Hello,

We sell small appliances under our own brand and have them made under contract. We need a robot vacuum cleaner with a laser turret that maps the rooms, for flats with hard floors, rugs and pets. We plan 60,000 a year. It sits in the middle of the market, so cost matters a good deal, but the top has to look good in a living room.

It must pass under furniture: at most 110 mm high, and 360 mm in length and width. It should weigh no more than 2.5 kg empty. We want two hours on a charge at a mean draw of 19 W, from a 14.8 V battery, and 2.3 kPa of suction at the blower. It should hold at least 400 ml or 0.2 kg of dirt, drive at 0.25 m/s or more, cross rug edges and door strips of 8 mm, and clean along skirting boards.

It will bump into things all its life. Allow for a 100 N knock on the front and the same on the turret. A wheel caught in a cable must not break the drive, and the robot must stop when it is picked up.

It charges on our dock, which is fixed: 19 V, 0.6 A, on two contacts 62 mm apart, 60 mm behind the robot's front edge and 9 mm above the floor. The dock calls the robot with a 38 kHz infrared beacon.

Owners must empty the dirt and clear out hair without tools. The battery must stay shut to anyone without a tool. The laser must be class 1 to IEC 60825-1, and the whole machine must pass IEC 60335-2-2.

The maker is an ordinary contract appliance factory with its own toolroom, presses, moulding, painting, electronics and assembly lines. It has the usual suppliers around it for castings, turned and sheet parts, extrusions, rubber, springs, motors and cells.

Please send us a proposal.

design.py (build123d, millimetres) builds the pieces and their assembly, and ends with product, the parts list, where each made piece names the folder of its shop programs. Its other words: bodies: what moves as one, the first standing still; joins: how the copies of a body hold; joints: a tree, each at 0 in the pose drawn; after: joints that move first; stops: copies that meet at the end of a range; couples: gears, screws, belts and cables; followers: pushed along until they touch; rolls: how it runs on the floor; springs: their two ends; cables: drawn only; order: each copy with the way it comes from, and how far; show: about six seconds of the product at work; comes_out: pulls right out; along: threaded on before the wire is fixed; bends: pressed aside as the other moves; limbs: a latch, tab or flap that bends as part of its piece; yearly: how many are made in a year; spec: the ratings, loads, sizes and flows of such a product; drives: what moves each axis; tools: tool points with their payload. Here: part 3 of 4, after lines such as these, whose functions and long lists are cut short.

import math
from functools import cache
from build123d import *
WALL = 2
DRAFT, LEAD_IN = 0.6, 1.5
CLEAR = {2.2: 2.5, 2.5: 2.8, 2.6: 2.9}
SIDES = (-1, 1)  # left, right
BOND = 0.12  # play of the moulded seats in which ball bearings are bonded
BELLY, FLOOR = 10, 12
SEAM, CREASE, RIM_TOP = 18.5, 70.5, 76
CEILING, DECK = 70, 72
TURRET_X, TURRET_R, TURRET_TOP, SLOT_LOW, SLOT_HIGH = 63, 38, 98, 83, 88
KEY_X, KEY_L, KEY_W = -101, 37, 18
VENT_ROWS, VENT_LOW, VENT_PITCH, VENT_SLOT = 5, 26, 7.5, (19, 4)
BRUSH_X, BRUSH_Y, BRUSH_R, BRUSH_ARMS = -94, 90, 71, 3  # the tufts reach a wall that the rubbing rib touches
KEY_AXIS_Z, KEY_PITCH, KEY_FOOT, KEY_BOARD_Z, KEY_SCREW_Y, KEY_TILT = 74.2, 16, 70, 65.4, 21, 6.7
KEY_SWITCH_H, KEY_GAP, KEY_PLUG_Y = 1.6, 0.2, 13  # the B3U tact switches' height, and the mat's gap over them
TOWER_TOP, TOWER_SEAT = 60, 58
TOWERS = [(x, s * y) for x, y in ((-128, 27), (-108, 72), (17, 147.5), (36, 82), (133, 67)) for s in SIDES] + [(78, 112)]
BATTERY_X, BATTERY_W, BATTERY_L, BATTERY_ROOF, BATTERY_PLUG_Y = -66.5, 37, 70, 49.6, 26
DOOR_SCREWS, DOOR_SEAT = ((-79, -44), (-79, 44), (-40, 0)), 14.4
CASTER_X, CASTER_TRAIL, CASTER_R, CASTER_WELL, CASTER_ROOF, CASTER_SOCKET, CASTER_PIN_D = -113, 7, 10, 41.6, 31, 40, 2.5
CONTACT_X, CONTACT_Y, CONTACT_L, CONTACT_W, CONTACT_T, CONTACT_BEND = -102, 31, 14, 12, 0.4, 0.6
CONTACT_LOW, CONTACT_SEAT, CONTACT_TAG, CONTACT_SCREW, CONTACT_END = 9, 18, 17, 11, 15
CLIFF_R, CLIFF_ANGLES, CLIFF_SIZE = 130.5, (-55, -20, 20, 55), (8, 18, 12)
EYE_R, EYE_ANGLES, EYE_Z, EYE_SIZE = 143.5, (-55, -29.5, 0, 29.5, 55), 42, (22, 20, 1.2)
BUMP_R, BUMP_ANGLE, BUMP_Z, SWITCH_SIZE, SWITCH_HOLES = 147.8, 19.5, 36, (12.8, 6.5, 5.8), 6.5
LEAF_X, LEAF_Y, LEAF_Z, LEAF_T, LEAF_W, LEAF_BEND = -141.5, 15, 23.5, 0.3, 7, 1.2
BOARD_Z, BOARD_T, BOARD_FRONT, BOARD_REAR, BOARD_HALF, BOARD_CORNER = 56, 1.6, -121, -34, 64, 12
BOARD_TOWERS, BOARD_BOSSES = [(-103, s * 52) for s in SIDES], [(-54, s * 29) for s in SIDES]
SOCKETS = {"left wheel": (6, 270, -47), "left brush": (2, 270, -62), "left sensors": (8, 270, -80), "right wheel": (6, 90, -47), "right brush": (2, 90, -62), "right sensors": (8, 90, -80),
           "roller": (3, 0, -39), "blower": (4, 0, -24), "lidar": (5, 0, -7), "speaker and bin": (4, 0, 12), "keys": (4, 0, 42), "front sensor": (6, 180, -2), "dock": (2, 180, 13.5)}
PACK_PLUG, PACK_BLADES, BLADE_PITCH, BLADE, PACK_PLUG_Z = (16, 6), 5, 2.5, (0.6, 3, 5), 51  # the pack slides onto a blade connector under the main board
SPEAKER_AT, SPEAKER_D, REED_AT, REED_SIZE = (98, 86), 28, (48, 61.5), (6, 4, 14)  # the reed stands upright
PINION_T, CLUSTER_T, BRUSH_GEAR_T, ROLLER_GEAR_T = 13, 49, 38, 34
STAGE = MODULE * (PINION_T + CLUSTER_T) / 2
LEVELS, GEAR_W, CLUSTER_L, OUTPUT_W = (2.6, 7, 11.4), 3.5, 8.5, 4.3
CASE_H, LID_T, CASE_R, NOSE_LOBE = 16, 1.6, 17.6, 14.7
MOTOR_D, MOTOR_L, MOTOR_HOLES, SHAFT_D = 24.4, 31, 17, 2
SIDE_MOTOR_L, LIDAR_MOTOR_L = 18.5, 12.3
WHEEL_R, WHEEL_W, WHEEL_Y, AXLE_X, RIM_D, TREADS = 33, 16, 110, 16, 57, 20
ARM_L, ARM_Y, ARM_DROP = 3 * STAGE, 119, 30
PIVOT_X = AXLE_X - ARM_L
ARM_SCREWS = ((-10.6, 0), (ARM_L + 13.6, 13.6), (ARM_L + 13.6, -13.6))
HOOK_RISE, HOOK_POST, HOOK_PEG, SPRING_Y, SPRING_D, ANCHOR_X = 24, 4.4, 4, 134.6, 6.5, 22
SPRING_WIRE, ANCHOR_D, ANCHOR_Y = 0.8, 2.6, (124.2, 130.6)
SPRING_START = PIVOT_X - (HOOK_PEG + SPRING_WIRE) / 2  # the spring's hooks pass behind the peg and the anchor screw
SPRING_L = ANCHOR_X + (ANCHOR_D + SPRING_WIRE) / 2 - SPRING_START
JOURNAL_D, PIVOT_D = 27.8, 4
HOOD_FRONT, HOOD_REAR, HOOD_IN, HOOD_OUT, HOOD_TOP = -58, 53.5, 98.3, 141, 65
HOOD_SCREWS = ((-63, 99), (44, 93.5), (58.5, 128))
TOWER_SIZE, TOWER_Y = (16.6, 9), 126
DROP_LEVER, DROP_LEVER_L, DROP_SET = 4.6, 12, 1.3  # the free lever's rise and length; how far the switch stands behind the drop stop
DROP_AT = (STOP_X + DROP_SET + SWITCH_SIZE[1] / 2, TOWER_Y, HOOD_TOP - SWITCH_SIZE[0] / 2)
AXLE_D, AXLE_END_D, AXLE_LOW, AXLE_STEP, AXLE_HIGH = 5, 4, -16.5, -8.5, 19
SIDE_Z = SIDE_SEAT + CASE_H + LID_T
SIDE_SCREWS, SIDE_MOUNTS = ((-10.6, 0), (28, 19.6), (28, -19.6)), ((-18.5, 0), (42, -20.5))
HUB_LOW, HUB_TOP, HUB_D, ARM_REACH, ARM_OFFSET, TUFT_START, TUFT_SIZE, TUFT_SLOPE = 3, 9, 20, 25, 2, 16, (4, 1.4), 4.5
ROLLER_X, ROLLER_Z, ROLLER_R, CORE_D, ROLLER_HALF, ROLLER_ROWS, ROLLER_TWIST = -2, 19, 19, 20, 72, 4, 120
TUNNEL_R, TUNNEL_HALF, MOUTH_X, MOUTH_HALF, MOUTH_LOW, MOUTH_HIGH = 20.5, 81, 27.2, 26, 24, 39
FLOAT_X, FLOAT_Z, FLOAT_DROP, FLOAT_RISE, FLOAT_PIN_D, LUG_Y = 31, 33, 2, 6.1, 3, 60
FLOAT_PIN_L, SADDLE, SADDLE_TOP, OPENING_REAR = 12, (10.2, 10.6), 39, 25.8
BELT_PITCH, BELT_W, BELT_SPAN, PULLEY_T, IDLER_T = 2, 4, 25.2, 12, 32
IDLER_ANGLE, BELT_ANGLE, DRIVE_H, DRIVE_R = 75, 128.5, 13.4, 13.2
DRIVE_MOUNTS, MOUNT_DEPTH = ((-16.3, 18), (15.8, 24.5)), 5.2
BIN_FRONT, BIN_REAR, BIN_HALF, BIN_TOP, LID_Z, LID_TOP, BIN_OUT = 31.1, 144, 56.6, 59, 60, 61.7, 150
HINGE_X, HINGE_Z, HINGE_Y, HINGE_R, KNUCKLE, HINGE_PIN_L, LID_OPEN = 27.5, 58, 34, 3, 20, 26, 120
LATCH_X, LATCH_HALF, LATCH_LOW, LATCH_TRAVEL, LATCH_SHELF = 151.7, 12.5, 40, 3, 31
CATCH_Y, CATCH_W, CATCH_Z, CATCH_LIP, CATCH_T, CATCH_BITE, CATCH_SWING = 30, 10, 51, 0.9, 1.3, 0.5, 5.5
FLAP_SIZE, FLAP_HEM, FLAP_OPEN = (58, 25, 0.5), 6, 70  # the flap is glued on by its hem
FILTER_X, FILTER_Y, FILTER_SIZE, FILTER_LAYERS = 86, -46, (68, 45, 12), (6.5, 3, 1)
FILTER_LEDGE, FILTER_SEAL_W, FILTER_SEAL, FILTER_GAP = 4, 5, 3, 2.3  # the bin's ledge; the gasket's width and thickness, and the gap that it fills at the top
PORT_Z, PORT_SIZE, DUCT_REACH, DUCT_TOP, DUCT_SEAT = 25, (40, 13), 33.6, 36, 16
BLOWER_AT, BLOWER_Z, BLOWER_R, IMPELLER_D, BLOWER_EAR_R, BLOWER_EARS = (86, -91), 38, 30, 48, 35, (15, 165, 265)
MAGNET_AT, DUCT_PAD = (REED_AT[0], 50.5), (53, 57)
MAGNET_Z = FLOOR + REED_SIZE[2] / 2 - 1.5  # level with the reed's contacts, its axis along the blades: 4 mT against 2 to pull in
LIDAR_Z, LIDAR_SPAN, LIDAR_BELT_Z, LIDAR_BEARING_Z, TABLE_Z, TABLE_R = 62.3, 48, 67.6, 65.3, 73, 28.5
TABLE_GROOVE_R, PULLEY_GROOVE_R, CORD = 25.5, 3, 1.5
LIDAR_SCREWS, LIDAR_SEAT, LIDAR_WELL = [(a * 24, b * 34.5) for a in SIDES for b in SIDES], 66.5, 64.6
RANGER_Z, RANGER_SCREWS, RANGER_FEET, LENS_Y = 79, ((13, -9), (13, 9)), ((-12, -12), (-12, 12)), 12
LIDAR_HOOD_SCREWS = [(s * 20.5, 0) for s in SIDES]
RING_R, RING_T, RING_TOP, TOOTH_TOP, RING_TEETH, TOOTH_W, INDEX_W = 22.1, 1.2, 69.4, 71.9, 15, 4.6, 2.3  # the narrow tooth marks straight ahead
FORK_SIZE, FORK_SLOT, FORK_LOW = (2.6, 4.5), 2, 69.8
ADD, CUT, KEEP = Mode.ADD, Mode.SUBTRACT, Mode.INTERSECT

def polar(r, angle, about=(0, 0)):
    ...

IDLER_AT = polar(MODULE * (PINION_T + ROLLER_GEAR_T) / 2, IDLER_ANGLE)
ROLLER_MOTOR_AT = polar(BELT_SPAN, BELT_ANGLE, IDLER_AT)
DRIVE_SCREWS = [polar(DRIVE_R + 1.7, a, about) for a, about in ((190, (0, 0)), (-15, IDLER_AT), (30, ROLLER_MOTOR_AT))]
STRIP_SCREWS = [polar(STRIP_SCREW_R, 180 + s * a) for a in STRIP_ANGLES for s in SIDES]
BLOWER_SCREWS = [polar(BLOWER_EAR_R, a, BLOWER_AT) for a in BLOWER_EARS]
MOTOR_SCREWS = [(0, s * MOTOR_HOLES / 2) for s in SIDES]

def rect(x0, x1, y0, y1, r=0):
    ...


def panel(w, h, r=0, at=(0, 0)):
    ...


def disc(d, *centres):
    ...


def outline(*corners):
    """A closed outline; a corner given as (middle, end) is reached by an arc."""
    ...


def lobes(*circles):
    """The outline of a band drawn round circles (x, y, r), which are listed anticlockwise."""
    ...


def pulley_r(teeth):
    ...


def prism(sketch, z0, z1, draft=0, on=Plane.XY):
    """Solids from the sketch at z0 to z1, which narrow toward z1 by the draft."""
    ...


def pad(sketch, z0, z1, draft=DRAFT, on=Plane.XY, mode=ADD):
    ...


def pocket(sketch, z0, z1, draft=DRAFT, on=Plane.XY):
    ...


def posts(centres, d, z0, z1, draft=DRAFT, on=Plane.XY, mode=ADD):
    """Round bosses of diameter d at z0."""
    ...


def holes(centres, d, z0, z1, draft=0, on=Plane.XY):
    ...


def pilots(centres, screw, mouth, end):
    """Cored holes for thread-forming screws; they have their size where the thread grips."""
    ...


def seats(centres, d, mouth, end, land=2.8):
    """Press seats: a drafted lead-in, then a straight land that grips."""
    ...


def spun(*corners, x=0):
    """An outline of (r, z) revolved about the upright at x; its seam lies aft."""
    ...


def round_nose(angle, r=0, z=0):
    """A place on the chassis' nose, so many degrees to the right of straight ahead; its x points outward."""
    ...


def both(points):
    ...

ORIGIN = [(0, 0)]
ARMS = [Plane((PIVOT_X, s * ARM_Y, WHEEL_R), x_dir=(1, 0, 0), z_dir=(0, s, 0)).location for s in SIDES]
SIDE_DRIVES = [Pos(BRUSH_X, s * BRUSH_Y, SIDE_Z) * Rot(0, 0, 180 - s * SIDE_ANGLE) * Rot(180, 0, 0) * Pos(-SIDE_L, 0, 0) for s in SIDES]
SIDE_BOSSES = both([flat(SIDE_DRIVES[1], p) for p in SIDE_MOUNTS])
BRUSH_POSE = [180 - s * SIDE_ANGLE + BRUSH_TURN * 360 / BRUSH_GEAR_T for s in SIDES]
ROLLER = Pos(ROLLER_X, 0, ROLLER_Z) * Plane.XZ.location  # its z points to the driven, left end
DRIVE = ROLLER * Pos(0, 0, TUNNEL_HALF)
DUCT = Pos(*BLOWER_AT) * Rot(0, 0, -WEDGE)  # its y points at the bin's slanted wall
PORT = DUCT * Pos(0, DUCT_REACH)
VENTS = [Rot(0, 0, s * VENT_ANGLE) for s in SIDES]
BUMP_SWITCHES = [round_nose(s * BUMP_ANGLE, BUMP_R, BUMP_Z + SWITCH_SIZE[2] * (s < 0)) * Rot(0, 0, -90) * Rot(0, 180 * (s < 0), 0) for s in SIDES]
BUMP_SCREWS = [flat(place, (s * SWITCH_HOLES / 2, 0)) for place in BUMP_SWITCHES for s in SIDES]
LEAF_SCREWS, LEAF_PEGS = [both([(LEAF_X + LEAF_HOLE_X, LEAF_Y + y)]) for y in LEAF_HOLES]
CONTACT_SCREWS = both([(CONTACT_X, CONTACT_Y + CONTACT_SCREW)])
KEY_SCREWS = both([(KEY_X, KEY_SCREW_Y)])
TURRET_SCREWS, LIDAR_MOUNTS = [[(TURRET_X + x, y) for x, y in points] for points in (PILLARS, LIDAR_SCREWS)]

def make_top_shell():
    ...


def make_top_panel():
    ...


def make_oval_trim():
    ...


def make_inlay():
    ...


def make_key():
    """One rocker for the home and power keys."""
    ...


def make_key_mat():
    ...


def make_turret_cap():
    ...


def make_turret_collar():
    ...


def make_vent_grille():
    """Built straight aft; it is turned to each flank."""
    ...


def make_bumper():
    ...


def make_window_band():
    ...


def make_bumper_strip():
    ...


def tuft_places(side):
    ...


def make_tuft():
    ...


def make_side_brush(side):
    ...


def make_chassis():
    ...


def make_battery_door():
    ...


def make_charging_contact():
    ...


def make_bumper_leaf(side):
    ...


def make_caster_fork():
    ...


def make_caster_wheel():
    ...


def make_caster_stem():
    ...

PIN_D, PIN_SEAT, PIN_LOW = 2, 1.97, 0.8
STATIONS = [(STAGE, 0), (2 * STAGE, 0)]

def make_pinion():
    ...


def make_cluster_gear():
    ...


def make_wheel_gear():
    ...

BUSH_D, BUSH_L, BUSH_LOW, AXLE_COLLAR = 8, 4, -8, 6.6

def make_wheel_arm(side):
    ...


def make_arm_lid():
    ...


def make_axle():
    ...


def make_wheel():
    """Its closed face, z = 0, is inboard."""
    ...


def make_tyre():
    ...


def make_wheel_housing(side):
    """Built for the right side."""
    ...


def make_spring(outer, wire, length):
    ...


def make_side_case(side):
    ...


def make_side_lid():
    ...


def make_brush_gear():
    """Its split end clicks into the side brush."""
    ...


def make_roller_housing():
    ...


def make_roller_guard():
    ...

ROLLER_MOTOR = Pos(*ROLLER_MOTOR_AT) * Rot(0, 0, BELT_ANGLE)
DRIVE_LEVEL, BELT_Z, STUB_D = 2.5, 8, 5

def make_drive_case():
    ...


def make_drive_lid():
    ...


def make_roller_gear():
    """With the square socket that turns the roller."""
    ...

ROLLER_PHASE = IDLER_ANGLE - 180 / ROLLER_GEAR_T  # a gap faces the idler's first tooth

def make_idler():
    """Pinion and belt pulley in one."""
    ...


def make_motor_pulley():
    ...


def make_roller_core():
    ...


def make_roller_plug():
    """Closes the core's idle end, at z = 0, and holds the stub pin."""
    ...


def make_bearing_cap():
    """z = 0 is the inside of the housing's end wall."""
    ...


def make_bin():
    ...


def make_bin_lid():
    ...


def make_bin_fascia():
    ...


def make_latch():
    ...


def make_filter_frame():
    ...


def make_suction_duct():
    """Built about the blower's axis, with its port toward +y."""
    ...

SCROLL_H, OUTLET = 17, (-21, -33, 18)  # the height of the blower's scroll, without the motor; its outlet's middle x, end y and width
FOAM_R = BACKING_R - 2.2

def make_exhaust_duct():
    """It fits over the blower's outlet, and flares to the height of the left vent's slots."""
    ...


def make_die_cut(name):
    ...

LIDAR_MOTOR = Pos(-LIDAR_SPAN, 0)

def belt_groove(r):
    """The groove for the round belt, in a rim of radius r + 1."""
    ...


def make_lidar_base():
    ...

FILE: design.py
@cache
def make_turntable():
    seat, top = LIDAR_BEARING_Z + 7, TABLE_Z + WALL
    with BuildPart() as p:
        posts(ORIGIN, 2 * TABLE_R, TABLE_Z, top, 0)
        # the belt's rim, and the seat of the bearing's outer ring
        add(spun((TABLE_GROOVE_R - 1.4, TABLE_Z), (TABLE_GROOVE_R + 1, TABLE_Z), (TABLE_GROOVE_R + 1, LIDAR_BELT_Z - 2), (TABLE_GROOVE_R - 1.3, LIDAR_BELT_Z - 2)))
        add(belt_groove(TABLE_GROOVE_R), mode=CUT)
        posts(ORIGIN, 41, TABLE_Z, LIDAR_BEARING_Z)
        seats(ORIGIN, 37 + BOND, LIDAR_BEARING_Z, seat)
        holes(ORIGIN, 34.6, seat, TABLE_Z, 5)
        holes(ORIGIN, 6, TABLE_Z, top)
        pocket(panel(FORK_SIZE[0] + 0.3, FORK_SIZE[1] + 0.3, at=(0, RING_R)), LIDAR_BEARING_Z, top)  # for the light barrier
        # lip for the hood; feet for it and for the ranging module
        pad(disc(2 * TABLE_R - 4.2) - disc(2 * TABLE_R - 6.8), top, top + 3)
        posts([*RANGER_SCREWS, *LIDAR_HOOD_SCREWS], 5, top, RANGER_Z)
        posts(RANGER_FEET, 3, top, RANGER_Z)
        pilots([*RANGER_SCREWS, *LIDAR_HOOD_SCREWS], 2.2, RANGER_Z, TABLE_Z + 0.9)
    return p.part


@cache
def make_lidar_pulley():
    with BuildPart() as p:
        posts(ORIGIN, 2 * PULLEY_GROOVE_R + 2, LIDAR_BELT_Z - 2.6, LIDAR_BELT_Z + 2, 0)
        add(belt_groove(PULLEY_GROOVE_R), mode=CUT)
        holes(ORIGIN, SHAFT_D - 0.05, LIDAR_Z, CEILING)
    return p.part


def hood_windows():
    return prism([rect(-TABLE_R - 1, -10, y - 5, y + 5) for y in (-LENS_Y, LENS_Y)], TABLE_Z + WALL, SLOT_HIGH + 2, DRAFT)


@cache
def make_lidar_hood():
    low, top = TABLE_Z + WALL, TURRET_TOP - WALL - 1.5
    with BuildPart() as p:
        posts(ORIGIN, 2 * TABLE_R - 0.6, low, top)
        fillet(p.edges().sort_by(Axis.Z)[-1], 1)
        holes(ORIGIN, 2 * TABLE_R - 3.8, low, top - 1.6, DRAFT)
        add(hood_windows(), mode=CUT)
        # wells for its two screws
        posts(LIDAR_HOOD_SCREWS, 8.4, top - 1, RANGER_Z)
        holes(LIDAR_HOOD_SCREWS, 5.6, top, RANGER_Z + WALL, DRAFT)
        holes(LIDAR_HOOD_SCREWS, CLEAR[2.2], RANGER_Z, RANGER_Z + WALL)
    return p.part


# ================================================================ Circuit boards, bare
ENCODER_D, ENCODER_T, ENCODER_BORE, ENCODER_TAG, KEY_BOARD = 24, 1.2, 4, 1.6, (34, 50)


def main_board_corners(inset=0):
    front, side = BOARD_FRONT + inset, BOARD_HALF - inset
    half = [(BOARD_REAR - inset, side), (front + BOARD_CORNER, side), (front, side - BOARD_CORNER)]
    return half + [(x, -y) for x, y in half[::-1]]


def encoder_corners():
    r = ENCODER_D / 2
    half = [(r - 1, 6), (5, r), (-7, r), (-r - 4.5, 5.6)]
    return half + [(x, -y) for x, y in half[::-1]]


@cache
def make_main_board():
    with BuildPart() as p:
        pad(outline(*main_board_corners()), 0, BOARD_T, 0)
        holes(BOARD_TOWERS + BOARD_BOSSES, CLEAR[2.6], 0, BOARD_T)
    return p.part


@cache
def make_key_board():
    with BuildPart() as p:
        pad(panel(*KEY_BOARD), 0, BOARD_T, 0)
        holes(both([(0, KEY_SCREW_Y)]), CLEAR[2.2], 0, BOARD_T)
    return p.part


@cache
def make_encoder_board():
    with BuildPart() as p:
        pad(outline(*encoder_corners()), 0, ENCODER_T, 0)
        holes(ORIGIN, ENCODER_BORE, 0, ENCODER_T)
        holes(MOTOR_SCREWS, ENCODER_TAG, 0, ENCODER_T)
    return p.part


@cache
def make_wall_sensor_board():
    with BuildPart() as p:
        pad(panel(*EYE_SIZE[:2]), 0, EYE_SIZE[2], 0)
    return p.part


@cache
def make_dock_sensor_board():
    with BuildPart() as p:
        pad(panel(*EYE_SIZE[:2]), 0, EYE_SIZE[2], 0)
    return p.part


# ================================================================ Bought parts
@cache
def make_screw(d, length):
    """Pan-head screw: thread-forming, or M2.5 to ISO 7045."""
    head, height = (5, 2.1) if d == 2.5 else (round(1.9 * d, 1), 0.83 * d)
    tip = ((d / 2 - 0.3, -length), (d / 2, 0.3 - length)) if d == 2.5 else ((0.1 * d, -length), (d / 2, 0.8 * d - length))
    with BuildPart() as p:
        add(spun((0, -length), *tip, (d / 2, 0), (head / 2, 0), (head / 2, height / 2), (head / 3, height), (0, height)))
        pocket(panel(head / 2, d / 5) + panel(d / 5, head / 2), height, height / 3, 0)
    return p.part


@cache
def make_dowel(d, length):
    with BuildPart() as p:
        posts(ORIGIN, d, 0, length, 0)
        chamfer(p.edges().filter_by(GeomType.CIRCLE), d / 10)
    return p.part


@cache
def make_ring(bore, outside, width):
    with BuildPart() as p:
        pad(disc(outside) - disc(bore) if bore else disc(outside), 0, width, 0)
    return p.part


@cache
def make_motor(length, tags=True):
    """The can; its face is z = 0."""
    with BuildPart() as p:
        posts(ORIGIN, MOTOR_D, -length, 0, 0)
        chamfer(p.edges().filter_by(GeomType.CIRCLE), 0.6)
        posts(ORIGIN, 6.2, 0, 1.6, 0)
        if tags:
            posts(MOTOR_SCREWS, 1.5, -length, -length - 2.2, 0)
        holes(ORIGIN, SHAFT_D + 0.05, -length, 2)
        holes(ORIGIN, 16.4, -length + 2.5, -3)
        holes(MOTOR_SCREWS, 2.5, 0, -2.8)
    return p.part


@cache
def make_rotor(length, reach, tail=0):
    with BuildPart() as p:
        posts(ORIGIN, SHAFT_D, -length - tail, reach, 0)
        posts(ORIGIN, 15.6, -length + 2.6, -3.1, 0)
    return p.part


@cache
def make_timing_belt():
    band = lambda t: lobes((*IDLER_AT, pulley_r(IDLER_T) + t), (*ROLLER_MOTOR_AT, pulley_r(PULLEY_T) + t))
    with BuildPart() as p:
        pad(band(0.7) - band(0), BELT_Z, BELT_Z + BELT_W, 0)
    return p.part


@cache
def make_lidar_belt():
    path = lobes((0, 0, TABLE_GROOVE_R + CORD / 2 + 0.05), (-LIDAR_SPAN, 0, PULLEY_GROOVE_R + CORD / 2 + 0.05)).wire().moved(Pos(0, 0, LIDAR_BELT_Z))
    with BuildPart() as p:
        for edge in path.edges():
            add(Solid.sweep((Plane(edge @ 0, z_dir=edge % 0) * disc(CORD)).face(), edge))
    return p.part


@cache
def make_bristle_row():
    root = CORE_D / 2
    row = outline(polar(root, -6), ((root, 0), polar(root, 6)), polar(ROLLER_R, 5), ((ROLLER_R, 0), polar(ROLLER_R, -5)))
    with BuildPart() as p:
        add(Solid.extrude_linear_with_rotation(row.face(), (0, 0, 0), (0, 0, 2 * ROLLER_HALF - 2), ROLLER_TWIST).moved(Pos(0, 0, 1 - ROLLER_HALF)))
    return p.part


@cache
def make_blower():
    """Scroll and brushless motor; the inlet looks down, at z = 0."""
    x, y, w = OUTLET
    with BuildPart() as p:
        pad(disc(2 * BLOWER_R) + rect(x - w / 2, x + w / 2, y, 0), 0, SCROLL_H, 0)
        for a in BLOWER_EARS:
            pad(lobes((*polar(BLOWER_EAR_R, a), 3.4), (*polar(BLOWER_R - 4, a), 4)), 0, WALL, 0)
        holes([polar(BLOWER_EAR_R, a) for a in BLOWER_EARS], CLEAR[2.6], 0, WALL)
        posts(ORIGIN, 30, SCROLL_H, SCROLL_H + 8, 0)
        pad(panel(16, 10, 1, (0, 19)), SCROLL_H, SCROLL_H + 3, 0)
        pocket(disc(2 * BLOWER_R - 6, (-1.5, 0)) + rect(x - w / 2 + 1.5, x + w / 2 - 1.5, y, 0), 1.5, SCROLL_H - 1.5, 0)
        holes(ORIGIN, 27, 0, 1.5)
        holes(ORIGIN, 3.05, SCROLL_H - 2, SCROLL_H + 6.5)
        holes(ORIGIN, 22.6, SCROLL_H + 1, SCROLL_H + 5)
    return p.part


@cache
def make_impeller():
    r, blades = IMPELLER_D / 2, 9
    blade = outline(polar(12, 0), (polar(18, 26), polar(r - 0.2, 42)), polar(r - 0.2, 45), (polar(18, 30), polar(12, 6)))
    with BuildPart() as p:
        posts(ORIGIN, IMPELLER_D, SCROLL_H - 4.5, SCROLL_H - 3, 0)
        pad([Rot(0, 0, k * 360 / blades) * blade for k in range(blades)], 3.5, SCROLL_H - 4.5, 0)
        pad(disc(IMPELLER_D) - disc(26), 2.3, 3.5, 0)
        posts(ORIGIN, 9, SCROLL_H - 4.5, 7, 20)
        posts(ORIGIN, 3, SCROLL_H - 3, SCROLL_H + 6.4, 0)
        posts(ORIGIN, 22, SCROLL_H + 1.1, SCROLL_H + 4.9, 0)
    return p.part


def pack_blades():
    return [panel(*BLADE[:2], at=((k - (PACK_BLADES - 1) / 2) * BLADE_PITCH, BATTERY_PLUG_Y)) for k in range(PACK_BLADES)]


@cache
def make_pack_connector():
    with BuildPart() as p:
        pad(panel(*PACK_PLUG, at=(0, BATTERY_PLUG_Y)), PACK_PLUG_Z, BOARD_Z, 0)
        pad(pack_blades(), PACK_PLUG_Z, PACK_PLUG_Z - BLADE[2], 0)
    return p.part

@cache
def make_battery():
    """Four 18650 cells, two by two, with the protection board on one end, in a sleeve; the socket is on top."""
    top = PACK_PLUG_Z - FLOOR - BATTERY_W / 2
    with BuildPart() as p:
        pad(panel(BATTERY_W, BATTERY_W, 9.2), -BATTERY_L / 2, BATTERY_L / 2, 0, Plane.XZ)
        pad(panel(*PACK_PLUG, at=(0, BATTERY_PLUG_Y)), 0, top, 0)
        pocket(pack_blades(), top, top - BLADE[2] - 0.5, 0)
    return p.part


@cache
def make_cliff_sensor():
    w, l, h = CLIFF_SIZE
    with BuildPart() as p:
        pad(panel(w + 0.1, l + 0.1), h, 0, 0.5)
        posts(both([(0, 4)]), 5, 0, -1.2, 10)
    return p.part


@cache
def make_switch():
    """Subminiature microswitch; its lever lies on the +y face."""
    length, height, thick = SWITCH_SIZE
    with BuildPart() as p:
        pad(rect(-length / 2, length / 2, -1.5, height - 1.5), 0, thick, 0)
        pad([rect(x - 0.45, x + 0.45, -4, -1.5) for x in (-5.1, 0, 5.1)], thick / 2 - 0.3, thick / 2 + 0.3, 0)
        holes([(s * SWITCH_HOLES / 2, 0) for s in SIDES], 2.3, 0, thick)
    return p.part


@cache
def make_switch_lever(rise, length):
    face, middle = SWITCH_SIZE[1] - 1.5, SWITCH_SIZE[2] / 2
    with BuildPart() as p:
        pad(outline((-5, face), (length - 5, face + rise - 0.3), (length - 5, face + rise), (-5, face + 0.3)), middle - 1.8, middle + 1.8, 0)
    return p.part


@cache
def make_block(w, d, h):
    with BuildPart() as p:
        pad(panel(w, d), 0, h, 0)
    return p.part


@cache
def make_fine_filter():
    w, h, t, pleats = FILTER_SIZE[0] - 3.2, FILTER_SIZE[1] - 3.2, FILTER_LAYERS[0], 14
    with BuildPart() as p:
        pad(panel(w, h), 0, t, 0)
        pitch = (w - 2) / pleats
        pocket([outline((x - pitch / 2 + 0.4, t), (x, 0.8), (x + pitch / 2 - 0.4, t)) for x in (pitch * (k + 0.5) - w / 2 + 1 for k in range(pleats))], 1 - h / 2, h / 2 - 1, 0, Plane.XZ)
    return p.part


@cache
def make_speaker():
    with BuildPart() as p:
        posts(ORIGIN, SPEAKER_D, 4, 0, 0.5)
        posts(ORIGIN, 15, 4, 6.5, 0)
        holes(ORIGIN, SPEAKER_D - 4, 0, 1.5, 70)
    return p.part


@cache
def make_light_barrier():
    """A slotted photo-interrupter under its carrier, whose underside is z = 0."""
    low = FORK_LOW - TABLE_Z - WALL
    with BuildPart() as p:
        pad(panel(8, FORK_SIZE[1] - 0.2, at=(0, -0.1)), 0, 1, 0)
        pad(panel(*FORK_SIZE), 0, low, 0)
        pocket(panel(8, FORK_SLOT), low, TOOTH_TOP + 0.7 - TABLE_Z - WALL, 0)
    return p.part


@cache
def make_ranging_module():
    """Laser and line sensor, side by side, looking toward -x."""
    with BuildPart() as p:
        pad(rect(-15, 9, -18, 18, 2), 0, 12, 0)
        pad([lobes((*s, 2.8), (s[0] - 6, s[1], 2.8)) for s in RANGER_SCREWS], 0, WALL, 0)
        posts(both([((SLOT_LOW + SLOT_HIGH) / 2 - RANGER_Z, LENS_Y)]), 8, 15, 20, 0, Plane.ZY)
        holes(RANGER_SCREWS, CLEAR[2.2], 0, WALL)
    return p.part


# ================================================================ Assembly
def at(points, z, place=Location(), flip=False):
    """Places at height z; flipped ones point their z down."""
    return [place * Pos(x, y, z) * Rot(180 * flip, 0, 0) for x, y in points]


def each(places, local=Location()):
    return [place * spot for place in places for spot in (local if isinstance(local, list) else [local])]


LIDAR = Pos(TURRET_X, 0)
LIDAR_DRIVE = LIDAR * LIDAR_MOTOR * Pos(0, 0, LIDAR_Z)
ROLLER_DRIVE = DRIVE * ROLLER_MOTOR
GEAR_CASES = ARMS + SIDE_DRIVES
BRUSHES = [Pos(BRUSH_X, s * BRUSH_Y) * Rot(0, 0, a) for s, a in zip(SIDES, BRUSH_POSE)]
WHEELS = each(ARMS, Pos(ARM_L, 0, WHEEL_Y - WHEEL_W / 2 - ARM_Y))
ENCODERS = each(ARMS, Pos(0, 0, -MOTOR_L) * Rot(180, 0, 0))
DROP_SWITCHES = [Plane((DROP_AT[0] + SWITCH_SIZE[1] / 2 - 1.5, s * TOWER_Y - SWITCH_SIZE[2] / 2, DROP_AT[2]), x_dir=(0, 0, -1), z_dir=(0, 1, 0)).location for s in SIDES]
EYES = [round_nose(a, EYE_R, EYE_Z + EYE_SIZE[1] / 2) * Plane.YZ.location for a in EYE_ANGLES]
CLIFFS = [round_nose(a, CLIFF_R, FLOOR) for a in CLIFF_ANGLES]
CASTER = Pos(CASTER_X, 0)
FILTER = Pos(FILTER_X, FILTER_Y, FLOOR + WALL + FILTER_SIZE[1] / 2) * Rot(-90, 0, 0)
BLOWER = Pos(*BLOWER_AT, BLOWER_Z + 1)
FLAP = Pos(BIN_FRONT + WALL, 0, BIN_TOP) * Rot(0, -DRAFT, 0) * Pos(0, 0, MOUTH_LOW - 3 + FLAP_SIZE[1] / 2 - BIN_TOP) * Plane.YZ.location
ACROSS = Rot(-90, 0, 0)  # turns z to +y
LATCH_SPRING = dict(outer=6.4, wire=0.5, length=LATCH_LOW - LATCH_SHELF)
WHEEL_SPRING = dict(outer=SPRING_D, wire=SPRING_WIRE, length=SPRING_L)

if __name__ == "__main__":
    assembly = Compound(children=[
        make_chassis(),  # Chassis-1
        make_top_shell(),  # Top shell-1
        *[p * make_screw(2.9, 9.5) for p in at(TOWERS, TOWER_SEAT, flip=True)],  # Shell screw
        make_top_panel(),  # Top panel-1
        make_oval_trim(),  # Oval trim-1
        make_inlay(),  # Inlay-1
        *[p * make_vent_grille() for p in VENTS],  # Vent grille
        make_key(),  # Key-1
        Pos(KEY_X, 0, KEY_BOARD_Z + BOARD_T) * make_key_mat(),  # Key mat-1
        Pos(KEY_X, 0, KEY_BOARD_Z) * make_key_board(),  # Key board-1
        *[p * make_screw(2.2, 6.5) for p in at(KEY_SCREWS, KEY_BOARD_Z, flip=True)],  # Key board screw
        LIDAR * make_turret_cap(),  # Turret cap-1
        LIDAR * make_turret_collar(),  # Turret collar-1
        *[p * make_screw(2.2, 6.5) for p in at(TURRET_SCREWS, CEILING, flip=True)],  # Turret screw

        make_bumper(),  # Bumper-1
        make_window_band(),  # Window band-1
        make_bumper_strip(),  # Bumper strip-1
        *[p * make_screw(2.2, 6.5) for p in at(STRIP_SCREWS, SEAM - 2, flip=True)],  # Strip screw
        Pos(LEAF_X, -LEAF_Y, LEAF_Z) * make_bumper_leaf(-1),  # Left bumper leaf-1
        Pos(LEAF_X, LEAF_Y, LEAF_Z) * make_bumper_leaf(1),  # Right bumper leaf-1
        *[p * make_screw(2.6, 6.5) for p in at(LEAF_SCREWS, LEAF_Z + LEAF_T)],  # Leaf screw
        *[p * make_switch() for p in BUMP_SWITCHES],  # Bumper switch
        *[p * make_switch_lever(6.9, 17) for p in BUMP_SWITCHES],  # Bumper switch lever
        *[p * make_screw(2.2, 13) for p in at(BUMP_SCREWS, BUMP_Z + SWITCH_SIZE[2])],  # Switch screw

        make_wheel_housing(-1),  # Left wheel housing-1
        make_wheel_housing(1),  # Right wheel housing-1
        *[p * make_screw(2.6, 8) for p in at(both(HOOD_SCREWS), SEAM + WALL)],  # Wheel housing screw
        ARMS[0] * make_wheel_arm(-1),  # Left wheel arm-1
        ARMS[1] * make_wheel_arm(1),  # Right wheel arm-1
        *[p * make_arm_lid() for p in ARMS],  # Arm lid
        *[p * make_screw(2.2, 6.5) for p in each(ARMS, at(ARM_SCREWS, CASE_H + LID_T))],  # Arm lid screw
        *[p * make_dowel(PIVOT_D, 10) for p in each(ARMS, Pos(0, 0, 12))],  # Pivot pin
        *[p * make_motor(MOTOR_L) for p in ARMS],  # Wheel motor
        *[p * make_rotor(MOTOR_L, 7, 7) for p in ARMS],  # Wheel motor rotor
        *[p * make_encoder_board() for p in ENCODERS],  # Encoder board
        *[p * make_ring(SHAFT_D - 0.02, 12, 2.5) for p in each(ENCODERS, Pos(0, 0, 4))],  # Encoder disc
        *[p * make_ring(AXLE_D + 0.06, BUSH_D, BUSH_L) for p in each(ARMS, Pos(ARM_L, 0, BUSH_LOW))],  # Axle bush
        *[p * make_axle() for p in each(ARMS, Pos(ARM_L, 0))],  # Axle
        *[p * make_wheel_gear() for p in each(ARMS, Pos(ARM_L, 0, LEVELS[2]))],  # Wheel gear
        *[p * make_wheel() for p in WHEELS],  # Wheel
        *[p * make_tyre() for p in WHEELS],  # Tyre
        *[Pos(SPRING_START, s * SPRING_Y, WHEEL_R + HOOK_RISE) * Rot(0, 90, 0) * make_spring(**WHEEL_SPRING) for s in SIDES],  # Wheel spring
        *[Pos(ANCHOR_X, s * (HOOD_OUT - 0.38), WHEEL_R + HOOK_RISE) * Rot(-s * 90, 0, 0) * make_screw(2.6, 16) for s in SIDES],  # Anchor screw
        *[p * make_switch() for p in DROP_SWITCHES],  # Drop switch
        *[p * make_switch_lever(DROP_LEVER, DROP_LEVER_L) for p in DROP_SWITCHES],  # Drop switch lever

        *[p * make_pinion() for p in each(GEAR_CASES, Pos(0, 0, WALL + 0.3))],  # Pinion
        *[p * make_cluster_gear() for p in each(GEAR_CASES, [Pos(*c, z) for c, z in zip(STATIONS, LEVELS)])],  # Cluster gear
        *[p * make_dowel(PIN_D, CASE_H) for p in each(GEAR_CASES, at(STATIONS, PIN_LOW))],  # Gear pin
        *[p * make_screw(2.5, 4) for p in each(GEAR_CASES + [ROLLER_DRIVE, LIDAR_DRIVE], at(MOTOR_SCREWS, WALL))],  # Motor screw

        SIDE_DRIVES[0] * make_side_case(-1),  # Left brush case-1
        SIDE_DRIVES[1] * make_side_case(1),  # Right brush case-1
        *[p * make_side_lid() for p in SIDE_DRIVES],  # Brush case lid
        *[p * make_screw(2.2, 6.5) for p in each(SIDE_DRIVES, at(SIDE_SCREWS, CASE_H + LID_T))],  # Brush lid screw
        *[p * make_screw(2.6, 8) for p in at(SIDE_BOSSES, SIDE_Z)],  # Brush case screw
        *[p * make_motor(SIDE_MOTOR_L, False) for p in SIDE_DRIVES],  # Brush motor
        *[p * make_rotor(SIDE_MOTOR_L, 7) for p in SIDE_DRIVES],  # Brush motor rotor
        *[p * make_brush_gear() for p in each(BRUSHES, Pos(0, 0, SIDE_Z) * Rot(180, 0, 0))],  # Brush gear
        *[p * make_die_cut("felt washer") for p in each(BRUSHES, Pos(0, 0, HUB_TOP))],  # Felt washer
        BRUSHES[0] * make_side_brush(-1),  # Left side brush-1
        BRUSHES[1] * make_side_brush(1),  # Right side brush-1
        *[p * t * make_tuft() for s, p in zip(SIDES, BRUSHES) for t in tuft_places(s)],  # Bristle tuft

        make_roller_housing(),  # Roller housing-1
        *[Pos(FLOAT_X, s * (LUG_Y + FLOAT_PIN_L), FLOAT_Z) * Rot(s * 90, 0, 0) * make_dowel(FLOAT_PIN_D, FLOAT_PIN_L) for s in SIDES],  # Float pin
        Pos(MOUTH_X, 0, (MOUTH_LOW + MOUTH_HIGH) / 2) * Plane.YZ.location * make_die_cut("mouth gasket"),  # Mouth gasket-1
        make_roller_guard(),  # Roller guard-1
        Pos(ROLLER_X + TUNNEL_R - 1.06, 0, 5.05) * Plane.YZ.location * make_die_cut("floor lip"),  # Floor lip-1
        ROLLER * make_roller_core(),  # Roller core-1
        *[ROLLER * Rot(0, 0, k * 360 / ROLLER_ROWS) * make_bristle_row() for k in range(ROLLER_ROWS)],  # Bristle row
        ROLLER * Pos(0, 0, -ROLLER_HALF) * make_roller_plug(),  # Roller plug-1
        ROLLER * Pos(0, 0, -ROLLER_HALF - 7) * make_dowel(3, 12),  # Stub pin-1
        Pos(ROLLER_X, TUNNEL_HALF - WALL - 4.4, ROLLER_Z) * ACROSS * make_ring(3, 4.3, 3),  # Idle bearing inner ring-1
        Pos(ROLLER_X, TUNNEL_HALF - WALL - 4.4, ROLLER_Z) * ACROSS * make_ring(4.6, 7, 3),  # Idle bearing outer ring-1
        Pos(ROLLER_X, TUNNEL_HALF - WALL, ROLLER_Z) * ACROSS * make_bearing_cap(),  # Bearing cap-1
        DRIVE * make_drive_case(),  # Roller drive case-1
        *[p * make_screw(2.2, 6.5) for p in at(DRIVE_MOUNTS, WALL, DRIVE)],  # Drive case screw
        DRIVE * make_drive_lid(),  # Roller drive lid-1
        *[p * make_screw(2.2, 6.5) for p in at(DRIVE_SCREWS, DRIVE_H + LID_T, DRIVE)],  # Drive lid screw
        DRIVE * Pos(0, 0, -2) * make_ring(10, 12, 4),  # Drive bearing inner ring-1
        DRIVE * Pos(0, 0, -2) * make_ring(12.3, 15, 4),  # Drive bearing outer ring-1
        DRIVE * Rot(0, 0, ROLLER_PHASE) * make_roller_gear(),  # Roller gear-1
        DRIVE * Pos(*IDLER_AT) * Rot(0, 0, IDLER_ANGLE + 180) * make_idler(),  # Idler-1
        DRIVE * Pos(*IDLER_AT, 0.5) * make_dowel(PIN_D, 14),  # Idler pin-1
        ROLLER_DRIVE * make_motor(MOTOR_L),  # Roller motor-1
        ROLLER_DRIVE * make_rotor(MOTOR_L, 12.5),  # Roller motor rotor-1
        ROLLER_DRIVE * make_motor_pulley(),  # Motor pulley-1
        DRIVE * make_timing_belt(),  # Timing belt-1

        CASTER * make_caster_fork(),  # Caster fork-1
        CASTER * make_caster_stem(),  # Caster stem-1
        CASTER * Pos(CASTER_TRAIL, 0, CASTER_R) * ACROSS * make_caster_wheel(),  # Caster wheel-1
        CASTER * Pos(CASTER_TRAIL, -10, CASTER_R) * ACROSS * make_dowel(CASTER_PIN_D, 20),  # Caster pin-1

        make_bin(),  # Dust bin-1
        make_bin_lid(),  # Bin lid-1
        *[Pos(HINGE_X, s * HINGE_Y - HINGE_PIN_L / 2, HINGE_Z) * ACROSS * make_dowel(PIN_D, HINGE_PIN_L) for s in SIDES],  # Hinge pin
        Pos((BIN_FRONT + BIN_REAR - 0.5) / 2, 0, LID_Z - 1.5) * make_die_cut("lid gasket"),  # Lid gasket-1
        make_bin_fascia(),  # Bin fascia-1
        make_latch(),  # Bin latch-1
        Pos(LATCH_X, 0, LATCH_SHELF) * make_spring(**LATCH_SPRING),  # Latch spring-1
        Pos(*MAGNET_AT, MAGNET_Z) * make_ring(0, 6, 3),  # Bin magnet-1
        FLAP * make_die_cut("inlet flap"),  # Inlet flap-1
        FILTER * make_filter_frame(),  # Filter frame-1
        FILTER * Pos(0, 0, 1.4) * make_fine_filter(),  # Fine filter-1
        FILTER * Pos(0, 0, 1.4 + FILTER_LAYERS[0]) * make_die_cut("sponge filter"),  # Sponge filter-1
        FILTER * Pos(0, 0, 1.4 + sum(FILTER_LAYERS[:2])) * make_die_cut("antibacterial mat"),  # Antibacterial mat-1
        FILTER * Pos(0, 0, -FILTER_SEAL) * make_die_cut("filter gasket"),  # Filter gasket-1
        PORT * Pos(0, -DUCT_PAD[1] / 2, FLOOR) * make_die_cut("duct gasket"),  # Duct gasket-1
        DUCT * make_suction_duct(),  # Suction duct-1
        *[p * make_screw(2.6, 8) for p in at(BLOWER_SCREWS, DUCT_SEAT - WALL, flip=True)],  # Duct screw
        PORT * Pos(0, 0, PORT_Z) * ACROSS * make_die_cut("port gasket"),  # Port gasket-1
        Pos(*BLOWER_AT, DUCT_TOP + 1) * make_die_cut("blower gasket"),  # Blower gasket-1
        BLOWER * make_blower(),  # Blower-1
        BLOWER * make_impeller(),  # Blower impeller-1
        make_exhaust_duct(),  # Exhaust duct-1
        *[p * make_screw(2.6, 8) for p in at(BLOWER_SCREWS, BLOWER_Z + 1 + WALL)],  # Blower screw
        *[p * Pos(FOAM_R, 0, VENT_LOW + 16.2) * Plane.YZ.location * make_die_cut("exhaust foam") for p in VENTS],  # Exhaust foam

        LIDAR * make_lidar_base(),  # Lidar base-1
        *[p * make_screw(2.6, 8) for p in at(LIDAR_MOUNTS, LIDAR_WELL, flip=True)],  # Lidar screw
        LIDAR * Pos(0, 0, LIDAR_BEARING_Z) * make_ring(25, 28.8, 7),  # Lidar bearing inner ring-1
        LIDAR * Pos(0, 0, LIDAR_BEARING_Z) * make_ring(29.2, 37, 7),  # Lidar bearing outer ring-1
        LIDAR * Pos(0, 0, LIDAR_Z + 4) * make_ring(6, 20, 3.5),  # Fixed coil-1
        LIDAR * Pos(0, 0, TABLE_Z - 2.4) * make_ring(6, 20, 2.4),  # Turning coil-1
        LIDAR * make_turntable(),  # Lidar turntable-1
        LIDAR * Pos(0, RING_R, TABLE_Z + WALL) * make_light_barrier(),  # Light barrier-1
        LIDAR * Pos(0, 0, RANGER_Z) * make_ranging_module(),  # Ranging module-1
        *[p * make_screw(2.2, 6.5) for p in at(RANGER_SCREWS, RANGER_Z + WALL, LIDAR)],  # Ranging module screw
        LIDAR * make_lidar_hood(),  # Lidar hood-1
        *[p * make_screw(2.2, 6.5) for p in at(LIDAR_HOOD_SCREWS, RANGER_Z + WALL, LIDAR)],  # Lidar hood screw
        LIDAR_DRIVE * make_motor(LIDAR_MOTOR_L, False),  # Lidar motor-1
        LIDAR_DRIVE * make_rotor(LIDAR_MOTOR_L, 7),  # Lidar motor rotor-1
        LIDAR * LIDAR_MOTOR * make_lidar_pulley(),  # Lidar pulley-1
        LIDAR * make_lidar_belt(),  # Lidar belt-1

        Pos(0, 0, BOARD_Z) * make_main_board(),  # Main board-1
        Pos(BATTERY_X, 0) * make_pack_connector(),  # Battery connector-1
        *[p * make_screw(2.6, 6.5) for p in at(BOARD_TOWERS + BOARD_BOSSES, BOARD_Z + BOARD_T)],  # Board screw
        *[p * make_wall_sensor_board() for p in EYES[:2] + EYES[3:]],  # Wall sensor board
        EYES[2] * make_dock_sensor_board(),  # Dock sensor board-1
        *[p * make_cliff_sensor() for p in CLIFFS],  # Cliff sensor
        Pos(BATTERY_X, 0, FLOOR + BATTERY_W / 2) * make_battery(),  # Battery-1
        make_battery_door(),  # Battery door-1
        *[p * make_screw(2.6, 8) for p in at(DOOR_SCREWS, DOOR_SEAT - 1.8, flip=True)],  # Door screw
        *[Pos(CONTACT_X, s * CONTACT_Y) * Rot(0, 0, 90 - s * 90) * make_charging_contact() for s in SIDES],  # Charging contact
        *[p * make_screw(2.6, 6.5) for p in at(CONTACT_SCREWS, CONTACT_SEAT + CONTACT_T)],  # Contact screw
        Pos(*SPEAKER_AT, FLOOR) * make_speaker(),  # Speaker-1
        Pos(*REED_AT, FLOOR) * make_block(*REED_SIZE),  # Bin detector-1
    ])


# ================================================================ Product
def copies(name, first, last=None, step=1):
    """Name-1 to Name-first, or Name-first to Name-last."""
    return [f"{name}-{k}" for k in (range(first, last + 1, step) if last else range(1, first + 1))]


def ones(*names):
    return [f"{name}-1" for name in names]


def made(name, material, finish, **more):
    return {name: {"folder": name.lower().replace(" ", "_"), "material": material, "finish": finish, **more}}


def bought(name, what, finish=None, material=None, grams=None, **more):
    return {name: {"bought": what, **{k: v for k, v in dict(finish=finish, material=material, grams=grams).items() if v}, **more}}


def motor(name, what, grams):
    what += ", knurled shaft"
    threads = [{"male": False, "d": 2.5, "pitch": 0.45, "from": [x, y, 0], "to": [x, y, -2.8]} for x, y in MOTOR_SCREWS]
    return bought(name, what, "zinc steel", "steel", round(0.65 * grams), threads=threads) | bought(f"{name} rotor", what, "copper", "steel", round(0.35 * grams))


def spot(place, x=0, y=0, z=0):
    return [round(v, 3) for v in (place * Pos(x, y, z)).position]


def hinge(name, on, point, axis, **more):
    return {"name": name, "type": "hinge", "on": on, "moves": name, "at": list(point), "axis": axis, **more}


def put(names, way=None, travel=30, **more):
    return {"put": names if isinstance(names, list) else [names], **({"from": list(way), "travel": travel} if way else {}), **more}


def group(name, *steps):
    return {"group": name, "steps": list(steps)}


X, Y, Z = [1, 0, 0], [0, 1, 0], [0, 0, 1]
AHEAD, LEFT, BELOW = [-1, 0, 0], [0, -1, 0], [0, 0, -1]
HANDS = [(1, "left", "Left", -1), (2, "right", "Right", 1)]
MATT, GLOSS, INNER, GEAR, FOAM = "#2e2e30 plastic", "#0b0b0c plastic", "#222224 plastic", "white plastic", "dark grey foam"
POM = "acetal (POM)"
RATIO = CLUSTER_T / PINION_T
CATCHES_OFF = {f"{hand} lid catch": CATCH_SWING for _, hand, _, _ in HANDS}


def train(name, n, on, place, axis):
    """Bodies, joints and couples of gear case n, from the motor to the second cluster gear."""
    bodies = {f"{name} rotor": [f"Pinion-{n}"], f"{name} gear 1": [f"Cluster gear-{2 * n - 1}"], f"{name} gear 2": [f"Cluster gear-{2 * n}"]}
    joints = [hinge(body, on, spot(place, k * STAGE), axis) for k, body in enumerate(bodies)]
    names = list(bodies)
    couples = [{"follows": names[k], "drive": names[k + 1], "ratio": -RATIO, "between": [bodies[names[k]][0], bodies[names[k + 1]][0]]} for k in (1, 0)]
    return bodies, joints, couples


def train_steps(n, motor_name, k, way, last):
    """Fills gear case n from its open side, way; last: the steps that bring the output gear."""
    back = [-v for v in way]
    return [put([f"{motor_name}-{k}", f"{motor_name} rotor-{k}"], back, 45), put(copies("Motor screw", 2 * n - 1, 2 * n), way), put(f"Pinion-{n}", way), put(copies("Gear pin", 2 * n - 1, 2 * n), way),
            put(f"Cluster gear-{2 * n - 1}", way), put(f"Cluster gear-{2 * n}", way), *last]


bodies, joints, couples, joins, stops, springs, drives, followers, modules = {}, [], [], [], [], [], [], [], []
for k, hand, Hand, s in HANDS:
    # wheel module
    arm, wheel, out, inward = f"{hand} arm", f"{hand} wheel", [0, s, 0], [0, -s, 0]
    case, hood = f"{Hand} wheel arm-1", f"{Hand} wheel housing-1"
    gears, pivots, meshes = train(wheel, k, arm, ARMS[k - 1], Y)
    gears[f"{wheel} rotor"] += [f"Wheel motor rotor-{k}", f"Encoder disc-{k}"]
    bodies |= {arm: [case, *[f"{n}-{k}" for n in ("Arm lid", "Pivot pin", "Wheel motor", "Encoder board", "Axle bush")], *copies("Arm lid screw", 3 * k - 2, 3 * k), *copies("Gear pin", 2 * k - 1, 2 * k), *copies("Motor screw", 2 * k - 1, 2 * k)],
               wheel: [f"{n}-{k}" for n in ("Wheel", "Tyre", "Axle", "Wheel gear")], **gears}
    joints += [hinge(arm, "frame", (PIVOT_X, s * ARM_Y, WHEEL_R), Y, range=[0, ARM_DROP], lifted=True), hinge(wheel, arm, (AXLE_X, s * WHEEL_Y, WHEEL_R), Y), *pivots]
    couples += [{"follows": f"{wheel} gear 2", "drive": wheel, "ratio": -RATIO, "between": [f"Cluster gear-{2 * k}", f"Wheel gear-{k}"]}, *meshes]
    stops += [{"joint": arm, "at": a, "between": [case, hood]} for a in (0, ARM_DROP)]
    springs += [{"copy": f"Wheel spring-{k}", "from": [arm, [SPRING_START, s * SPRING_Y, WHEEL_R + HOOK_RISE]], "to": ["frame", [SPRING_START + SPRING_L, s * SPRING_Y, WHEEL_R + HOOK_RISE]]}]
    drives += [{"joint": wheel, "by": [f"Wheel motor-{k}", f"Wheel motor rotor-{k}"], "rated": 0.1, "peak": 0.4, "speed": 520, "brake": False}]
    joins += [[f"{a}-{k}", f"{b}-{k}", how] for a, b, how in (("Pinion", "Wheel motor rotor", "press"), ("Encoder disc", "Wheel motor rotor", "press"), ("Encoder board", "Wheel motor", "solder"), ("Pivot pin", "Arm lid", "press"),
                                                             ("Wheel gear", "Axle", "press"), ("Wheel", "Axle", "press"), ("Tyre", "Wheel", "overmould"))]
    joins += [[c, case, "press"] for c in (f"Axle bush-{k}", *copies("Gear pin", 2 * k - 1, 2 * k))] + [[f"Drop switch-{k}", hood, "press"]]
    modules += [group(f"{hand} axle", put(f"Axle-{k}"), put(f"Wheel gear-{k}", out)),
                group(f"{hand} tyred wheel", put(f"Wheel-{k}"), put(f"Tyre-{k}", inward)),
                group(f"{hand} arm", put(case), put(f"Axle bush-{k}", inward), *train_steps(k, "Wheel motor", k, out, [put(f"@{hand} axle", out, 45)]), put(f"Arm lid-{k}", out), put(copies("Arm lid screw", 3 * k - 2, 3 * k), out),
                      put(f"@{hand} tyred wheel", inward), put(f"Encoder board-{k}", inward), put(f"Encoder disc-{k}", inward)),
                group(f"{hand} wheel module", put(hood), put(f"Anchor screw-{k}", out), put([f"Drop switch-{k}", f"Drop switch lever-{k}"], Z), put(f"@{hand} arm", BELOW, 60), put(f"Pivot pin-{k}", out), put(f"Wheel spring-{k}", Z))]
for k, hand, Hand, s in HANDS:
    # side brush drive
    n, brush, case, hub = k + 2, f"{hand} brush", f"{Hand} brush case-1", f"{Hand} side brush-1"
    gears, pivots, meshes = train(brush, n, "frame", SIDE_DRIVES[k - 1], Z)
    gears[f"{brush} rotor"] += [f"Brush motor rotor-{k}"]
    tufts = copies("Bristle tuft", BRUSH_ARMS * (k - 1) + 1, BRUSH_ARMS * k)
    bodies |= {brush: [hub, f"Brush gear-{k}", f"Felt washer-{k}", *tufts], **gears}
    joints += [hinge(brush, "frame", (BRUSH_X, s * BRUSH_Y, HUB_TOP), [0, 0, s]), *pivots]
    couples += [{"follows": f"{brush} gear 2", "drive": brush, "ratio": -s * BRUSH_GEAR_T / PINION_T, "between": [f"Cluster gear-{2 * n}", f"Brush gear-{k}"]}, *meshes]
    drives += [{"joint": brush, "by": [f"Brush motor-{k}", f"Brush motor rotor-{k}"], "rated": 0.02, "peak": 0.08, "speed": 900, "brake": False}]
    joins += [[f"Pinion-{n}", f"Brush motor rotor-{k}", "press"], [hub, f"Brush gear-{k}", "snap"], *[[hub, t, "overmould"] for t in tufts], *[[c, case, "press"] for c in copies("Gear pin", 2 * n - 1, 2 * n)]]
    modules += [group(f"{hand} brush drive", put(case), *train_steps(n, "Brush motor", k, BELOW, [put(f"Brush gear-{k}", BELOW)]), put(f"Brush case lid-{k}", BELOW), put(copies("Brush lid screw", 3 * k - 2, 3 * k), BELOW)),
                group(f"{hand} side brush", put(hub), *[put(t, (BRUSHES[k - 1] * Location(Plane(place)) * Pos(1, 0, 0)).position - (BRUSHES[k - 1] * place).position) for t, place in zip(tufts, tuft_places(s))])]
for k, hand, Hand, s in HANDS:
    # the bumper presses each switch's sprung lever in
    lever, place = f"{hand} switch lever", BUMP_SWITCHES[k - 1]
    bodies[lever] = [f"Bumper switch lever-{k}"]
    joints += [hinge(lever, "frame", spot(place, -5, SWITCH_SIZE[1] - 1.5), [0, 0, -s], range=[0, 20])]
    followers += [{"joint": lever, "between": [*bodies[lever], "Bumper-1"], "toward": -1}]
    # the drop switch's lever stands free until the wheel has dropped 23 of its 28 mm; then the arm's post presses it in
    lever = f"{hand} drop lever"
    bodies[lever] = [f"Drop switch lever-{k}"]
    joints += [hinge(lever, "frame", spot(DROP_SWITCHES[k - 1], -5, SWITCH_SIZE[1] - 1.5), LEFT, range=[0, 18])]
    followers += [{"joint": lever, "between": [*bodies[lever], f"{Hand} wheel arm-1"], "toward": -1}]


def socket_at(name, out=0):
    """The mouth of one of the main board's sockets, or a point so far out from it."""
    _, way, along = SOCKETS[name]
    edge = {0: (BOARD_REAR, along), 180: (BOARD_FRONT, along), 90: (along, BOARD_HALF), 270: (along, -BOARD_HALF)}[way]
    return (*polar(out, way, edge), BOARD_Z + BOARD_T + 2)


def lead(d, colour, *points, ends_on="frame", starts_on="frame"):
    """A lead through points, which runs on smoothly at each."""
    ways = [Vector(b) - Vector(a) for a, b in zip([points[0], *points], [*points[1:], points[-1]])]
    on = [starts_on] * (len(points) - 1) + [ends_on]
    return {"d": d, "finish": f"{colour} plastic", "through": [[body, [round(v, 1) for v in p], [round(v, 2) for v in way.normalized()]] for body, p, way in zip(on, points, ways)]}


def plugged(name, d, colour, *points, **more):
    return lead(d, colour, socket_at(name, -3), socket_at(name, 3), *points, **more)


def abreast(points, shift):
    """The same way, so far to its left."""
    runs = [Vector(b[0] - a[0], b[1] - a[1]) for a, b in zip([points[0], *points], [*points[1:], points[-1]])]
    return [tuple(Vector(p) + (Vector(-run.Y, run.X).normalized() if run.length else Vector(Y)) * shift) for p, run in zip(points, runs)]


def twin(d, *points, tags=None, **more):
    """A red and a black wire side by side, which end on two tags, or beside the last point."""
    return [lead(d, colour, *abreast(points, s * 0.55 * d), *([tags[k]] if tags else []), **more) for k, (s, colour) in enumerate(zip(SIDES, ("red", "black")))]


def triple(d, *points, **more):
    """Supply, signal and return side by side."""
    return [lead(d, colour, *abreast(points, s * 1.1 * d), **more) for s, colour in ((-1, "red"), (0, "white"), (1, "black"))]


def plugged_twin(name, d, *points, **more):
    return twin(d, socket_at(name, -3), socket_at(name, 3), *points, **more)


def switch_tags(place):
    return [spot(place, x, -4, SWITCH_SIZE[2] / 2) for x in (-5.1, 0)]

def side_leads(hand, s):
    k, y = (s + 1) // 2, lambda *points: [(x, s * v, z) for x, v, z in points]
    eye = lambda n, depth: spot(EYES[2 + s * n], 0, 0, -depth)
    cliff = lambda n, rise: spot(CLIFFS[n if s > 0 else 3 - n], 0, 0, CLIFF_SIZE[2] + rise)
    return [plugged(f"{hand} wheel", 2, "orange", *y((-49, 73, 55), (-52, 75, 44), (-53, 80, 35)), spot(ENCODERS[k], -13, 0, ENCODER_T + 1), ends_on=f"{hand} arm"),
            *plugged_twin(f"{hand} wheel", 0.9, *y((-45, 82, 63), (-38, 99, 67.3), (-22, 109, 67.5), (-14, 117, 67.5), (-13.6, 124, 67.2)), tags=switch_tags(DROP_SWITCHES[k])),
            *plugged_twin(f"{hand} brush", 1, *y((-61, 72, 58), (-59, 71, 53), (-57.5, 67.5, 51))),
            plugged(f"{hand} sensors", 1.5, "yellow", *y((-78, 82, 56), (-73, 100, 44)), cliff(3, 7), cliff(3, 0)),
            plugged(f"{hand} sensors", 1.5, "white", *y((-78, 85, 58)), eye(2, 12), eye(2, 1)),
            plugged(f"{hand} sensors", 1.5, "white", *y((-86, 71, 55), (-97, 65, 51), (-108, 62, 50)), eye(1, 5), eye(1, 1)),
            plugged(f"{hand} sensors", 1.5, "yellow", *y((-86, 71, 53), (-98, 65, 45), (-113, 54, 39)), cliff(2, 7), cliff(2, 0)),
            *plugged_twin(f"{hand} sensors", 0.9, *y((-86, 71, 54), (-98, 65, 47), (-114, 56, 43)), spot(BUMP_SWITCHES[k], -2.5, -9, 3), tags=switch_tags(BUMP_SWITCHES[k])),
            plugged("dock", 1.2, "red" if s > 0 else "black", (-128, 13, 54), (-124, 13 if s > 0 else 0, 49), *y((-110, 20, 43), (-103, 24.5, 30), (CONTACT_X, CONTACT_Y - CONTACT_W / 2 - 0.7, CONTACT_TAG - 1)))]


BLOWER_WAY = [(-10, -27, 60), (8, -38, 59), (17, -58, 58), (30, -69, 58), (62, -70, 59), (BLOWER_AT[0] - 8, BLOWER_AT[1] + 20, BLOWER_Z + SCROLL_H + 3)]
# The top's leads lie in loops over the roller housing: they are plugged and unplugged with the top held 100 mm above its seat
LIDAR_LOOP = [(-23, -9, 56), (-19, -17, 51), (-18, -30, 49), (-10, -41, 49), (4, -43, 49), (14, -36, 50), (12, -25, 50), (1, -22, 50), (-8, -16, 51)]
KEY_LOOP = [(-22, 45, 60), (-14, 57, 60), (-4, 68, 61), (9, 66, 62), (14, 54, 63), (10, 38, 64), (0, 26, 65), (-16, 19, 65), (-32, 17, 65.3), (-50, 15, 66.5), (-68, KEY_PLUG_Y, 68)]
COIL_WAY = [*[(x, y, z + 3) for x, y, z in LIDAR_LOOP[1:-1]], (-7, -17, 57), (0, -15, 59.5), (12, -16, 61), (25, -11, 61.2), (28.5, -3, 61.7), (33, 0, 62.7), (44, 0, 62.7), (53, 0, 62.7), (56.5, 0, 63.8), (57, 0, LIDAR_Z + 4)]

# Supply rails
#   14.8 V, 3 A (fuse 5 A): the four-cell pack with its own protection, by the blade connector: two blades a pole, and one for its thermistor.
#     The board's main switch, a MOSFET, is closed by the power key and held by the processor; a long press or a low pack opens it, and only the charger's 25 uA remain.
#   19 V, 0.6 A: the dock, by the two contacts and the dock leads. A BQ24650 charges the pack by itself, ahead of the main switch: 0.53 A to 16.8 V, with precharge, taper cut-off and thermistor.
#   5 V, 1.5 A: step-down converter, fed through diodes from the pack or the dock, so that a flat robot starts on its dock; for lidar and speaker.
#   3.3 V, 0.6 A: regulator, for processor, mapping module with its radio, gyroscope, sensors and their infrared lamps.
# Loads and inputs
#   Wheel motors, 1.2 A stalled: one DRV8870 bridge each, limited to 0.44 A (0.43 N m); wheel lead to the encoder board, which also brings back the Hall pulses.
#   Drop switches: processor inputs, on the wheel plugs.   Roller motor, 2 A stalled, with a shunt, and brush motors, 0.6 A, with resettable fuses: low-side MOSFETs; roller and brush leads.
#   Blower, 1.7 A: its own driver, with PWM in and speed out; blower lead.   Lidar motor, 0.1 A: low-side MOSFET; lidar motor lead.
#   Lidar head, 0.2 A: high-side MOSFET, by the coil pair. The light barrier on the head counts the base's teeth; each range comes back with its bearing by the data wire,
#     to the mapping module, and to the processor, which holds 300 rpm by it.
#   Cliff sensors, wall sensors, bumper switches: processor inputs; sensor leads.   Two 38 kHz dock receivers, left and right: processor inputs; front sensor lead.
#   Speaker: PAM8302A amplifier.   Bin detector and keys: processor inputs.
#   There is no stop button and no brake: the power key, a fully dropped wheel or a missing bin makes the processor shut every driver off.
CABLES = [
    *side_leads("left", -1), *side_leads("right", 1),
    *plugged_twin("roller", 1.4, (-23, -39, 59), (-19, -41, 56), tags=[spot(ROLLER_DRIVE, *tag, -MOTOR_L - 2.2) for tag in MOTOR_SCREWS], ends_on="roller frame"),
    *plugged_twin("blower", 1.5, *BLOWER_WAY),
    *[plugged("blower", 1, colour, *[(x, y, z + rise) for x, y, z in BLOWER_WAY[:-1]], BLOWER_WAY[-1]) for colour, rise in (("yellow", 1.4), ("blue", -1.4))],
    *plugged_twin("lidar", 1, *LIDAR_LOOP, (-9, -7, 52), (-4, -1, 53), (TURRET_X - LIDAR_SPAN - MOTOR_D / 2, 0, LIDAR_Z - 9)),
    *triple(0.8, socket_at("lidar", -3), socket_at("lidar", 3), *COIL_WAY),
    *triple(0.8, (TURRET_X, 0, TABLE_Z - 1), (TURRET_X, 0, RANGER_Z), starts_on="lidar", ends_on="lidar"),
    *triple(0.6, *[(TURRET_X, y, z) for y, z in ((RING_R - 1, TABLE_Z + WALL + 1), (RING_R - 2.6, RANGER_Z - 1.4), (RING_R - 5, RANGER_Z - 1), (RING_R - 7, RANGER_Z))], starts_on="lidar", ends_on="lidar"),
    *plugged_twin("speaker and bin", 0.9, (-10, 24, 57), (12, 56, 52), (24, 68, 48), (40, 68, 44), (*REED_AT, FLOOR + REED_SIZE[2] + 7), (*REED_AT, FLOOR + REED_SIZE[2])),
    *plugged_twin("speaker and bin", 0.9, (-10, 22, 58), (12, 54, 54), (25, 69, 49), (50, 72, 42), (80, 82, 26), (SPEAKER_AT[0] - 7.5, SPEAKER_AT[1], FLOOR + 5.5)),
    *[wire for drop in (0, 1.1) for wire in plugged_twin("keys", 1, *[(x, y, z - drop) for x, y, z in KEY_LOOP], (KEY_X + KEY_BOARD[0] / 2 - 2, KEY_PLUG_Y, KEY_BOARD_Z + BOARD_T + 1))],
    plugged("front sensor", 2, "white", (-130, -1, 56), tuple(spot(EYES[2], 0, 0, -5)), tuple(spot(EYES[2], 0, 0, -1))),
]

SCREWS = {"2.9x9.5": ["Shell"], "2.6x8": ["Wheel housing", "Brush case", "Duct", "Blower", "Lidar", "Door"], "2.6x6.5": ["Leaf", "Board", "Contact"], "2.2x13": ["Switch"], "2.6x16": ["Anchor"],
          "2.2x6.5": ["Key board", "Turret", "Strip", "Arm lid", "Brush lid", "Drive case", "Drive lid", "Ranging module", "Lidar hood"]}
